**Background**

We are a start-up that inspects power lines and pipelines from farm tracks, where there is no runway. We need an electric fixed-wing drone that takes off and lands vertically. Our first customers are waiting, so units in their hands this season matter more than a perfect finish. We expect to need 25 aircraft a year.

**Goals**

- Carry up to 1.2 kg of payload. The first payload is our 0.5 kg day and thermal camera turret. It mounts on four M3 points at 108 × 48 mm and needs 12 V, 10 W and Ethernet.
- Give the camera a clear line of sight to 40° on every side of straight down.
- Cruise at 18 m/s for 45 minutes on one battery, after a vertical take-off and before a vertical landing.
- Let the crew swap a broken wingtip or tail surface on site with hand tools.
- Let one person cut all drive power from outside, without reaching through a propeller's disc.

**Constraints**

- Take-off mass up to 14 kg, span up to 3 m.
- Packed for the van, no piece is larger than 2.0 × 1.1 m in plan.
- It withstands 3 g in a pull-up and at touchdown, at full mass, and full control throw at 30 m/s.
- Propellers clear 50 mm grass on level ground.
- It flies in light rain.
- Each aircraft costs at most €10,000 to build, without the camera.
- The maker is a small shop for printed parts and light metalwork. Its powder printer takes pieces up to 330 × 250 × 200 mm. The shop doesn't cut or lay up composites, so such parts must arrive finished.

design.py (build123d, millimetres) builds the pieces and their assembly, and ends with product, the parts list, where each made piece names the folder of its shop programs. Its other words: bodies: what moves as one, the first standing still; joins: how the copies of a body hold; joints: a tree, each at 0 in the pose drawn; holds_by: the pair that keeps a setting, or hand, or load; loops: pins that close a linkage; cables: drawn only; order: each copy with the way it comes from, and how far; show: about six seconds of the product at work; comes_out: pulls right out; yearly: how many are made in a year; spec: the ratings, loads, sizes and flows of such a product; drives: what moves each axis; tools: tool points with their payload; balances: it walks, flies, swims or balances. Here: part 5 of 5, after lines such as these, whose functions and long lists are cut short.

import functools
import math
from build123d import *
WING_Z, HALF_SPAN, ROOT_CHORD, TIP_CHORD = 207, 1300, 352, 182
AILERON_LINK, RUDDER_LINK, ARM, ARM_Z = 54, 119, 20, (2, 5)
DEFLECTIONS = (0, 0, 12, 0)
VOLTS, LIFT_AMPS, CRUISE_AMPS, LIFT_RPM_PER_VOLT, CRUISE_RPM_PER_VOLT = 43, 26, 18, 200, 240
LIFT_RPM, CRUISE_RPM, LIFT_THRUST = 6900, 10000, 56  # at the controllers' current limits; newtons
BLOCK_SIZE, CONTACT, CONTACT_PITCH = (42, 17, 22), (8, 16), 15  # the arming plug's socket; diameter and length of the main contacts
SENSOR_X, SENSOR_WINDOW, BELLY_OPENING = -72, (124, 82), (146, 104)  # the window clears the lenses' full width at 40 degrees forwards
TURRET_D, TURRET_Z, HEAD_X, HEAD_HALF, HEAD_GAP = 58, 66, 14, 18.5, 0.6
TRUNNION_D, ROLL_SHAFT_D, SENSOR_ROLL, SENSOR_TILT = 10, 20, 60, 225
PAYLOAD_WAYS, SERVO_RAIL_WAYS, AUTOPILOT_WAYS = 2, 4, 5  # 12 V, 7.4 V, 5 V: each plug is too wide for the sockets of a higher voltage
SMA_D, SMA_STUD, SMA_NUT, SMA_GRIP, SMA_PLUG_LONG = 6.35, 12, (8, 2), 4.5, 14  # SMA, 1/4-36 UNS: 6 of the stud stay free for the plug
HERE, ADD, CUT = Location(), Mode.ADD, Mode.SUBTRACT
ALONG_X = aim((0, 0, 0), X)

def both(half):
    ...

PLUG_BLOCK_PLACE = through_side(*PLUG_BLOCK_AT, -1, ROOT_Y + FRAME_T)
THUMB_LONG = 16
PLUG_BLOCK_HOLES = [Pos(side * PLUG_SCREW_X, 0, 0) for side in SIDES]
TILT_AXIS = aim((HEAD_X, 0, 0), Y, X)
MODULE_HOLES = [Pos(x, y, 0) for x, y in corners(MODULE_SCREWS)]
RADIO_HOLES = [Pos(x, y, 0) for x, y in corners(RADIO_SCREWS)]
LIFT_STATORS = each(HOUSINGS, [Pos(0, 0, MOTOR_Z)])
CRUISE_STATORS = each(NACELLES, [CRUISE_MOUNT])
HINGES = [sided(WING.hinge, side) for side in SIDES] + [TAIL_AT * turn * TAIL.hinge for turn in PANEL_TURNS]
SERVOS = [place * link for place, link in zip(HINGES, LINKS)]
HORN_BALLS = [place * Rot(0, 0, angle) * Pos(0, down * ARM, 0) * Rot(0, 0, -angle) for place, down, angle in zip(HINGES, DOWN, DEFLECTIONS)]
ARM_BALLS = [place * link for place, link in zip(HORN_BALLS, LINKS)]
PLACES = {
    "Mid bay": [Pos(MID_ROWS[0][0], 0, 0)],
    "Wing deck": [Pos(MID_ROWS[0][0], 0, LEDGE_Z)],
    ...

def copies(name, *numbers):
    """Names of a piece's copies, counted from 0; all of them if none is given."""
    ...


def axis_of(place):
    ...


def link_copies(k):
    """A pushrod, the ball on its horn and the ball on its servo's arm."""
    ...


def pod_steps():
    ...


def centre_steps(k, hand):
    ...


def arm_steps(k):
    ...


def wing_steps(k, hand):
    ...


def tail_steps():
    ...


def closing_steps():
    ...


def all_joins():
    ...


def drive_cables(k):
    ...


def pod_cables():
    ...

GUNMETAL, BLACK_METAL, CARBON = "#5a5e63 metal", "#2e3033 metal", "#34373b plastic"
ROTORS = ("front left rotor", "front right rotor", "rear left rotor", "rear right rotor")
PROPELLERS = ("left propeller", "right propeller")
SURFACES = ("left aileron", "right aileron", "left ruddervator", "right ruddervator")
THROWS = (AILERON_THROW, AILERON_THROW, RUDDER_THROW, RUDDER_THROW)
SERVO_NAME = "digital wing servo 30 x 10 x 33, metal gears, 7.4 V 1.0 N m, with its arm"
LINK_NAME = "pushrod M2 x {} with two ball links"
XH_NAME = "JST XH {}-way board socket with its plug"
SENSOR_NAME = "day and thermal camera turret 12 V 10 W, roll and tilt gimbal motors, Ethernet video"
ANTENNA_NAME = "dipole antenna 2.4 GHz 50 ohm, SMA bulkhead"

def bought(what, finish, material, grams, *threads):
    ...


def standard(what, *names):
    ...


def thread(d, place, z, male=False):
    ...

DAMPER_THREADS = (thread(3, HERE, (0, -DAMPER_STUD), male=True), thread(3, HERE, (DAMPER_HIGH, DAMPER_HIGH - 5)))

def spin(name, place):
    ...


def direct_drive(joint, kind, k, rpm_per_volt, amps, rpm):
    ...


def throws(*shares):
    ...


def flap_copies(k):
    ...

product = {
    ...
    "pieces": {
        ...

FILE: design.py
        "Cruise propeller CW": bought("three-blade propeller 11.5 x 8 inch, clockwise", CARBON, "PA6-GF30", 42),
        "Cruise propeller CCW": bought("three-blade propeller 11.5 x 8 inch, anticlockwise", CARBON, "PA6-GF30", 42),
        "Lift controller": bought("brushless speed controller 60 V 40 A, potted", BLACK_METAL, "aluminium", 40),
        "Cruise controller": bought("brushless speed controller 60 V 30 A, potted", BLACK_METAL, "aluminium", 36),
        "Navigation light": bought("LED navigation light 5 V 1 W", "white plastic", "PC", 3),
        "Servo case": bought(SERVO_NAME, BLACK_METAL, "aluminium", 24),
        "Servo arm": bought(SERVO_NAME, BLACK_METAL, "aluminium", 3, thread(2, Pos(0, ARM, 0), ARM_Z)),
        "Aileron pushrod": bought(LINK_NAME.format(AILERON_LINK), "steel", "stainless steel", 2),
        "Aileron link ball": bought(LINK_NAME.format(AILERON_LINK), "steel", "stainless steel", 0.3),
        "Ruddervator pushrod": bought(LINK_NAME.format(RUDDER_LINK), "steel", "stainless steel", 3.6),
        "Ruddervator link ball": bought(LINK_NAME.format(RUDDER_LINK), "steel", "stainless steel", 0.3),
        "Battery": bought("lithium-ion battery 12S3P of 21700 cells, 43 V 15 Ah 180 A, with protection, thermistor and handle", "#27415f plastic", "PVC", 2700),
        "Battery strap": bought("hook-and-loop battery strap 20 x 500", "black fabric", "fabric", 9),
        "Battery socket": bought("keyed panel socket, two shrouded 8 mm male contacts 60 V 180 A", "#e0b020 plastic", "PA6", 28),
        "Battery plug": bought("keyed plug, two sunk 8 mm female contacts 60 V 180 A", "#e0b020 plastic", "PA6", 24),
        "Arming block": bought("arming socket, two 8 mm contacts 60 V 180 A", "black plastic", "PC", 30, *[thread(3, place, (0, -6)) for place in PLUG_BLOCK_HOLES]),
        "Arming plug": bought("anti-spark arming plug 60 V 180 A, with precharge resistor and 150 A fuse", "#b4b6b6 plastic", "PC", 55),
        "Phase plug": bought("keyed motor plug, 3 poles 35 A, crimp contacts", "#e0b020 plastic", "PA6", 3),
        "Controller plug": bought("keyed plug, 2 poles 35 A and 2 signal pins, crimp contacts", "#e0b020 plastic", "PA6", 3),
        "Servo plug": bought("keyed servo plug, 3 poles 5 A, crimp contacts", "black plastic", "PA6", 0.3),
        "Drive plug": bought("XT60 board socket with its plug, 30 A", "#e0b020 plastic", "PA6", 7),
        "Battery terminal": bought("M5 board terminal, 16 pins, with cable lug, 180 A", "brass", "brass", 7),
        "Payload plug": bought(XH_NAME.format(PAYLOAD_WAYS), "white plastic", "PA6", 0.5),
        "Rail plug": bought(XH_NAME.format(SERVO_RAIL_WAYS), "white plastic", "PA6", 1),
        "Autopilot plug": bought(XH_NAME.format(AUTOPILOT_WAYS), "white plastic", "PA6", 1.2),
        "Panel socket": bought("keyed socket 8 mm, 3 poles 5 A", "black plastic", "PA6", 1.2),
        "Panel plug": bought("keyed plug 8 mm, 3 poles 5 A", "black plastic", "PA6", 1.2),
        "Arm socket": bought("keyed blind-mate socket 22 mm, 2 poles 40 A and 2 signal pins, floating crimp contacts", "#e0b020 plastic", "PA6", 10),
        "Arm plug": bought("keyed blind-mate plug 23 mm, 2 poles 40 A and 2 signal pins, crimp contacts", "#e0b020 plastic", "PA6", 7),
        "Damper": bought("vibration damper 10 x 10, M3 male and female", "black plastic", "steel", 2.5, *DAMPER_THREADS),
        # the 80 g autopilot rides at 25 Hz, a third of the lift rotors' speed in hover
        "Gel damper": bought("silicone gel damper 10 x 10, 0.5 N/mm, steel ends, M3 male and female", "#7fa8c9 plastic", "steel", 2, *DAMPER_THREADS),
        "Sensor cradle": bought(SENSOR_NAME, "#232527 plastic", "aluminium", 230),
        "Sensor yoke": bought(SENSOR_NAME, "#d4d5d3 plastic", "PC", 130),
        "Sensor turret": bought(SENSOR_NAME, "#d4d5d3 plastic", "PC", 160),
        "Autopilot carrier": bought("autopilot carrier 5 V with keyed sockets", "black plastic", "PC", 45),
        "Autopilot": bought("autopilot module 5 V 3 W with three inertial units and barometer", BLACK_METAL, "aluminium", 35,
                            *[thread(2, place, (0, 6)) for place in MODULE_HOLES]),
        "Radio": bought("data and video radio 2.4 GHz 12 V 6 W with Ethernet port", BLACK_METAL, "aluminium", 65, *[thread(3, place, (0, 6)) for place in RADIO_HOLES]),
        "Receiver": bought("remote control receiver 5 V", "black plastic", "ABS", 8),
        "Satellite receiver": bought("satellite receiver with compass 5 V", "black plastic", "ABS", 30),
        "Airspeed sensor": bought("differential pressure sensor 5 V, two ports", "black plastic", "ABS", 5),
        "Pitot tube": bought("pitot-static tube 4 mm with mast", "aluminium", "aluminium", 6),
        "Safety switch": bought("safety push switch 12 mm 5 V", "black plastic", "PA6", 4, thread(12, HERE, (0, -10), male=True)),
        "Switch nut": bought("panel nut M12 x 0.75", "steel", "brass", 1, thread(12, HERE, (0, 2))),
        "Coax grommet": bought("split grommet for a 3 mm cable in a 9 mm hole", "black rubber", "rubber EPDM", 1),
        "Antenna base": bought(ANTENNA_NAME, "#d8d9d8 plastic", "ABS", 20, thread(SMA_D, HERE, (SMA_STUD, 1), male=True)),
        "Antenna rod": bought(ANTENNA_NAME, "#26282a plastic", "ABS", 9),
        "Antenna nut": bought("SMA bulkhead nut 1/4-36", "brass", "brass", 0.4, thread(SMA_D, HERE, (0, SMA_NUT[1]))),
        "Antenna plug": bought("SMA crimp plug 50 ohm, 1/4-36", "brass", "brass", 3, thread(SMA_D, HERE, (0, SMA_GRIP))),
        "Motor sleeve": bought("knurled compression limiter for M3, 5 x 3, flange 9 x 1", "stainless steel", "stainless steel", 0.7),
        "Cable band": bought("self-fusing tape 19 mm", "black rubber", "rubber EPDM", 1),
        "Thumbscrew": bought("knurled thumbscrew DIN 653 M4 x 16 with nylon patch", "stainless steel", "stainless steel", 7, thread(4, HERE, (-0.5, -THUMB_LONG), male=True)),
        **standard("TAPPING 2.9x9.5", "Frame screw", "Panel screw", "Surround screw", "Board screw", "Socket screw", "Cover screw", "Nacelle screw", "Grille screw",
                   "Rib screw", "Housing screw", "Key screw"),
        **standard("TAPPING 2.9x13", "Nose screw"),
        **standard("TAPPING 2.2x6.5", "Servo screw", "Bezel screw"),
        **standard("INSERT M3x6", "Hatch insert", "Damper insert", "Saddle insert", "Lock insert", "Boom clamp insert"),
        **standard("INSERT M3x4", "Cap insert", "Rod insert"),
        **standard("INSERT M4x6", "Thumb insert", "Boom insert"),
        **standard("ISO7380 M3x6", "Block screw"),
        **standard("ISO7380 M3x10", "Hatch screw"),
        **standard("ISO7380 M4x35", "Boom bolt"),
        **standard("ISO7380 M4x40", "Tail bolt"),
        **standard("ISO4762 M2x8", "Arm screw"),
        **standard("ISO4762 M2x10", "Link screw"),
        **standard("ISO4762 M2x16", "Module screw"),
        **standard("ISO4762 M3x6", "Damper screw", "Radio screw"),
        **standard("ISO4762 M3x8", "Motor screw", "Plate screw"),
        **standard("ISO4762 M3x10", "Saddle screw", "Firewall screw"),
        **standard("ISO4762 M3x12", "Lock screw"),
        **standard("ISO4762 M3x14", "Hub screw", "Boom clamp screw"),
        **standard("ISO4762 M3x16", "Collar screw"),
        **standard("ISO4762 M4x12", "Pinch screw", "Flange bolt"),
        **standard("ISO4026 M3x4", "Rod set screw"),

        **standard("ISO4026 M3x8", "Cap set screw"),
        **standard("ISO4032 M2", "Horn nut"),
        **standard("ISO4032 M3", "Damper nut"),
        **standard("ISO10511 M3", "Collar nut"),
        **standard("ISO10511 M4", "Tail nut"),
        **standard("ISO7040 M6", "Propeller nut"),
        **standard("ISO2338 3x14", "Flange dowel"),
        **standard("ISO7089 M6", "Propeller washer"),
    },
    "bodies": {
        "airframe": ["Mid bay-1"],
        **{name: [*copies("Lift bell", k), ("Lift propeller CW-1", "Lift propeller CCW-1", "Lift propeller CCW-2", "Lift propeller CW-2")[k],
                  *copies("Propeller plate", k), *copies("Hub screw", 2 * k, 2 * k + 1)] for k, name in enumerate(ROTORS)},
        **{name: [*copies("Cruise bell", k), ("Cruise propeller CCW-1", "Cruise propeller CW-1")[k], *copies("Propeller washer", k), *copies("Propeller nut", k)]
           for k, name in enumerate(PROPELLERS)},
        **{name: [*flap_copies(k), link_copies(k)[1], *copies("Link screw", k), *copies("Horn nut", k)] for k, name in enumerate(SURFACES)},
        **{f"{name} servo": [*copies("Servo arm", k), link_copies(k)[2], *copies("Arm screw", k)] for k, name in enumerate(SURFACES)},
        **{f"{name} link": link_copies(k)[:1] for k, name in enumerate(SURFACES)},
        "sensor roll": ["Sensor yoke-1"],
        "sensor tilt": ["Sensor turret-1"],
        "arming plug": ["Arming plug-1"],
    },
    "joins": all_joins(),
    "joints": [
        *[spin(name, place) for name, place in zip(ROTORS + PROPELLERS, LIFT_STATORS + CRUISE_STATORS)],
        *[{**spin(f"{name} servo", SERVOS[k]), "range": [end - DEFLECTIONS[k] for end in both(THROWS[k])]} for k, name in enumerate(SURFACES)],
        *[{**spin(f"{name} link", ARM_BALLS[k]), "on": f"{name} servo"} for k, name in enumerate(SURFACES)],
        *[spin(name, HINGES[k]) for k, name in enumerate(SURFACES)],
        {**spin("sensor roll", PLACES["Sensor yoke"][0] * ALONG_X), "range": list(both(SENSOR_ROLL))},
        {**spin("sensor tilt", PLACES["Sensor yoke"][0] * TILT_AXIS), "on": "sensor roll", "range": [0, SENSOR_TILT]},
        {**spin("arming plug", PLUG_BLOCK_PLACE), "type": "slide", "range": [0, CONTACT[1] - 3], "comes_out": True, "holds_by": ["Arming block-1", "Arming plug-1"]},
    ],
    "loops": [{"between": [f"{name} link", name], "at": list(HORN_BALLS[k].position), "axis": list(axis_of(HINGES[k]))} for k, name in enumerate(SURFACES)],
    # Hover takes 27 N of each front rotor and 35 N of each rear one, at 0.6 and 0.78 N m; a rotor gives 56 N, and still 49 N on a spent battery.
    # A cruise propeller gives 29 N at rest, against 12 N of drag in all at 18 m/s. A surface asks 0.2 N m of its servo at full throw and 30 m/s.
    "drives": [
        *[direct_drive(name, "Lift", k, LIFT_RPM_PER_VOLT, LIFT_AMPS, LIFT_RPM) for k, name in enumerate(ROTORS)],
        *[direct_drive(name, "Cruise", k, CRUISE_RPM_PER_VOLT, CRUISE_AMPS, CRUISE_RPM) for k, name in enumerate(PROPELLERS)],
        *[{"joint": f"{name} servo", "by": [*copies("Servo case", k), *copies("Servo arm", k)], "rated": 0.4, "peak": 1.0, "speed": 500} for k, name in enumerate(SURFACES)],
        *[{"joint": name, "by": by, "rated": 0.04, "peak": 0.1, "speed": 120}
          for name, by in (("sensor roll", ["Sensor cradle-1", "Sensor yoke-1"]), ("sensor tilt", ["Sensor yoke-1", "Sensor turret-1"]))],
    ],
    "tools": [{"on": "Sensor cradle-1", "at": [SENSOR_X, 0, TURRET_Z], "payload_kg": 1.2}],  # the bay's rating, of which the camera drawn takes 0.5 kg
    "balances": True,
    # Supply rails
    #   43 V (36 to 50), 43 A in hover, 79 A in transition, 144 A with all six motors at their peak:
    #     180 A battery, 8 AWG silicone wire, 180 A battery plug, 180 A arming plug with the 150 A main fuse, power board, shunts.
    #     The arming plug is the hard stop. It goes in last, so it has the anti-spark contact, and is pulled from outside, behind the cruise propellers.
    #     Each motor has a 30 A fuse on the board: a shorted controller drops out alone, and the autopilot and the servos keep their supply.
    #     lift motors, 26 A each at peak: XT60, 14 AWG pair through the wing and rail, arm plug, controller plug, 40 A controller, phase plug
    #     cruise motors, 18 A each at peak: XT60, 14 AWG pair through the wing, 30 A controller in the nacelle, phase plug
    #     navigation lights: the 5 V output of the front lift controllers, by a twin lead
    #   7.4 V 5 A, 4-way plug: power board to the carrier's servo rail; a three-core lead to each of the four servos, with a plug at each panel's root and at the servo
    #   5 V 3 A, 5-way plug: power board to the autopilot, with the readings of current and voltage; from it, by multi-core leads, to the
    #     satellite receiver, remote control receiver, airspeed sensor and safety switch (which blocks all motor outputs)
    #   12 V 3 A, 2-way plugs: power board to the camera turret and the radio, by twin leads; each has a data lead to the autopilot, and an Ethernet lead
    # The camera drives its own roll and tilt motors, and reads their encoders.
    # Two hoses join the pitot-static tube to the airspeed sensor.
    # The leads are made up on the bench and drawn in with a cord; their crimped contacts pass the rails' spouts and then click into the sockets.
    # Each speed controller has a signal pair from the autopilot and senses its rotor by back-EMF and stops it electrically: no encoders, no brakes.
    "cables": [*drive_cables(0), *drive_cables(1), *pod_cables()],
    "order": [*pod_steps(), *centre_steps(0, "Left"), *centre_steps(1, "Right"), *[step for k in range(4) for step in arm_steps(k)],
              *wing_steps(0, "Left"), *wing_steps(1, "Right"), *tail_steps(), *closing_steps()],
    "show": [
        {"light": True, "seconds": 0.3},
        {"move": throws(1, 1, 1, -1), "seconds": 0.7},
        {"move": throws(-1, -1, -1, 1), "seconds": 0.9},
        {"move": {**throws(0, 0, 0, 0), **dict(zip(ROTORS, (-1080, 1080, 1080, -1080))), "sensor tilt": 180}, "seconds": 1.6, "steady": True},
        {"move": {**dict(zip(ROTORS, (-2160, 2160, 2160, -2160))), **dict(zip(PROPELLERS, (1080, -1080))), "sensor roll": 40}, "seconds": 1.5, "steady": True},
        {"move": {**dict(zip(PROPELLERS, (2160, -2160))), **throws(0.7, 0.7, 0.6, 0.6), "sensor roll": -40, "sensor tilt": 145}, "seconds": 1.5, "steady": True},
    ],
    "spec": {
        "grams": 12100,
        "size": [None, 2 * HALF_SPAN, None],
        "volts": VOLTS,
        # a rotor at full thrust; an outer wing section and the battery in a 3 g pull-up; a tail panel at full rudder and 30 m/s; a hand on the battery's plug
        "loads": [{"on": copy, "newtons": newtons, "way": [0, 0, way]} for copy, newtons, way in (
            ("Motor plate-1", LIFT_THRUST, 1), ("Motor plate-3", LIFT_THRUST, 1), ("Left outer tip-1", 20, 1), ("Battery tray-1", 80, -1),
            ("Tail panel tip-1", 22, 1), ("Battery socket-1", 50, -1))],
        "work": [{"drive": f"{name} servo", "by": "motor", "out": name, "travel": 2 * throw, "newtons": 200, "rated": 400} for name, throw in zip(SURFACES, THROWS)],
    },
}
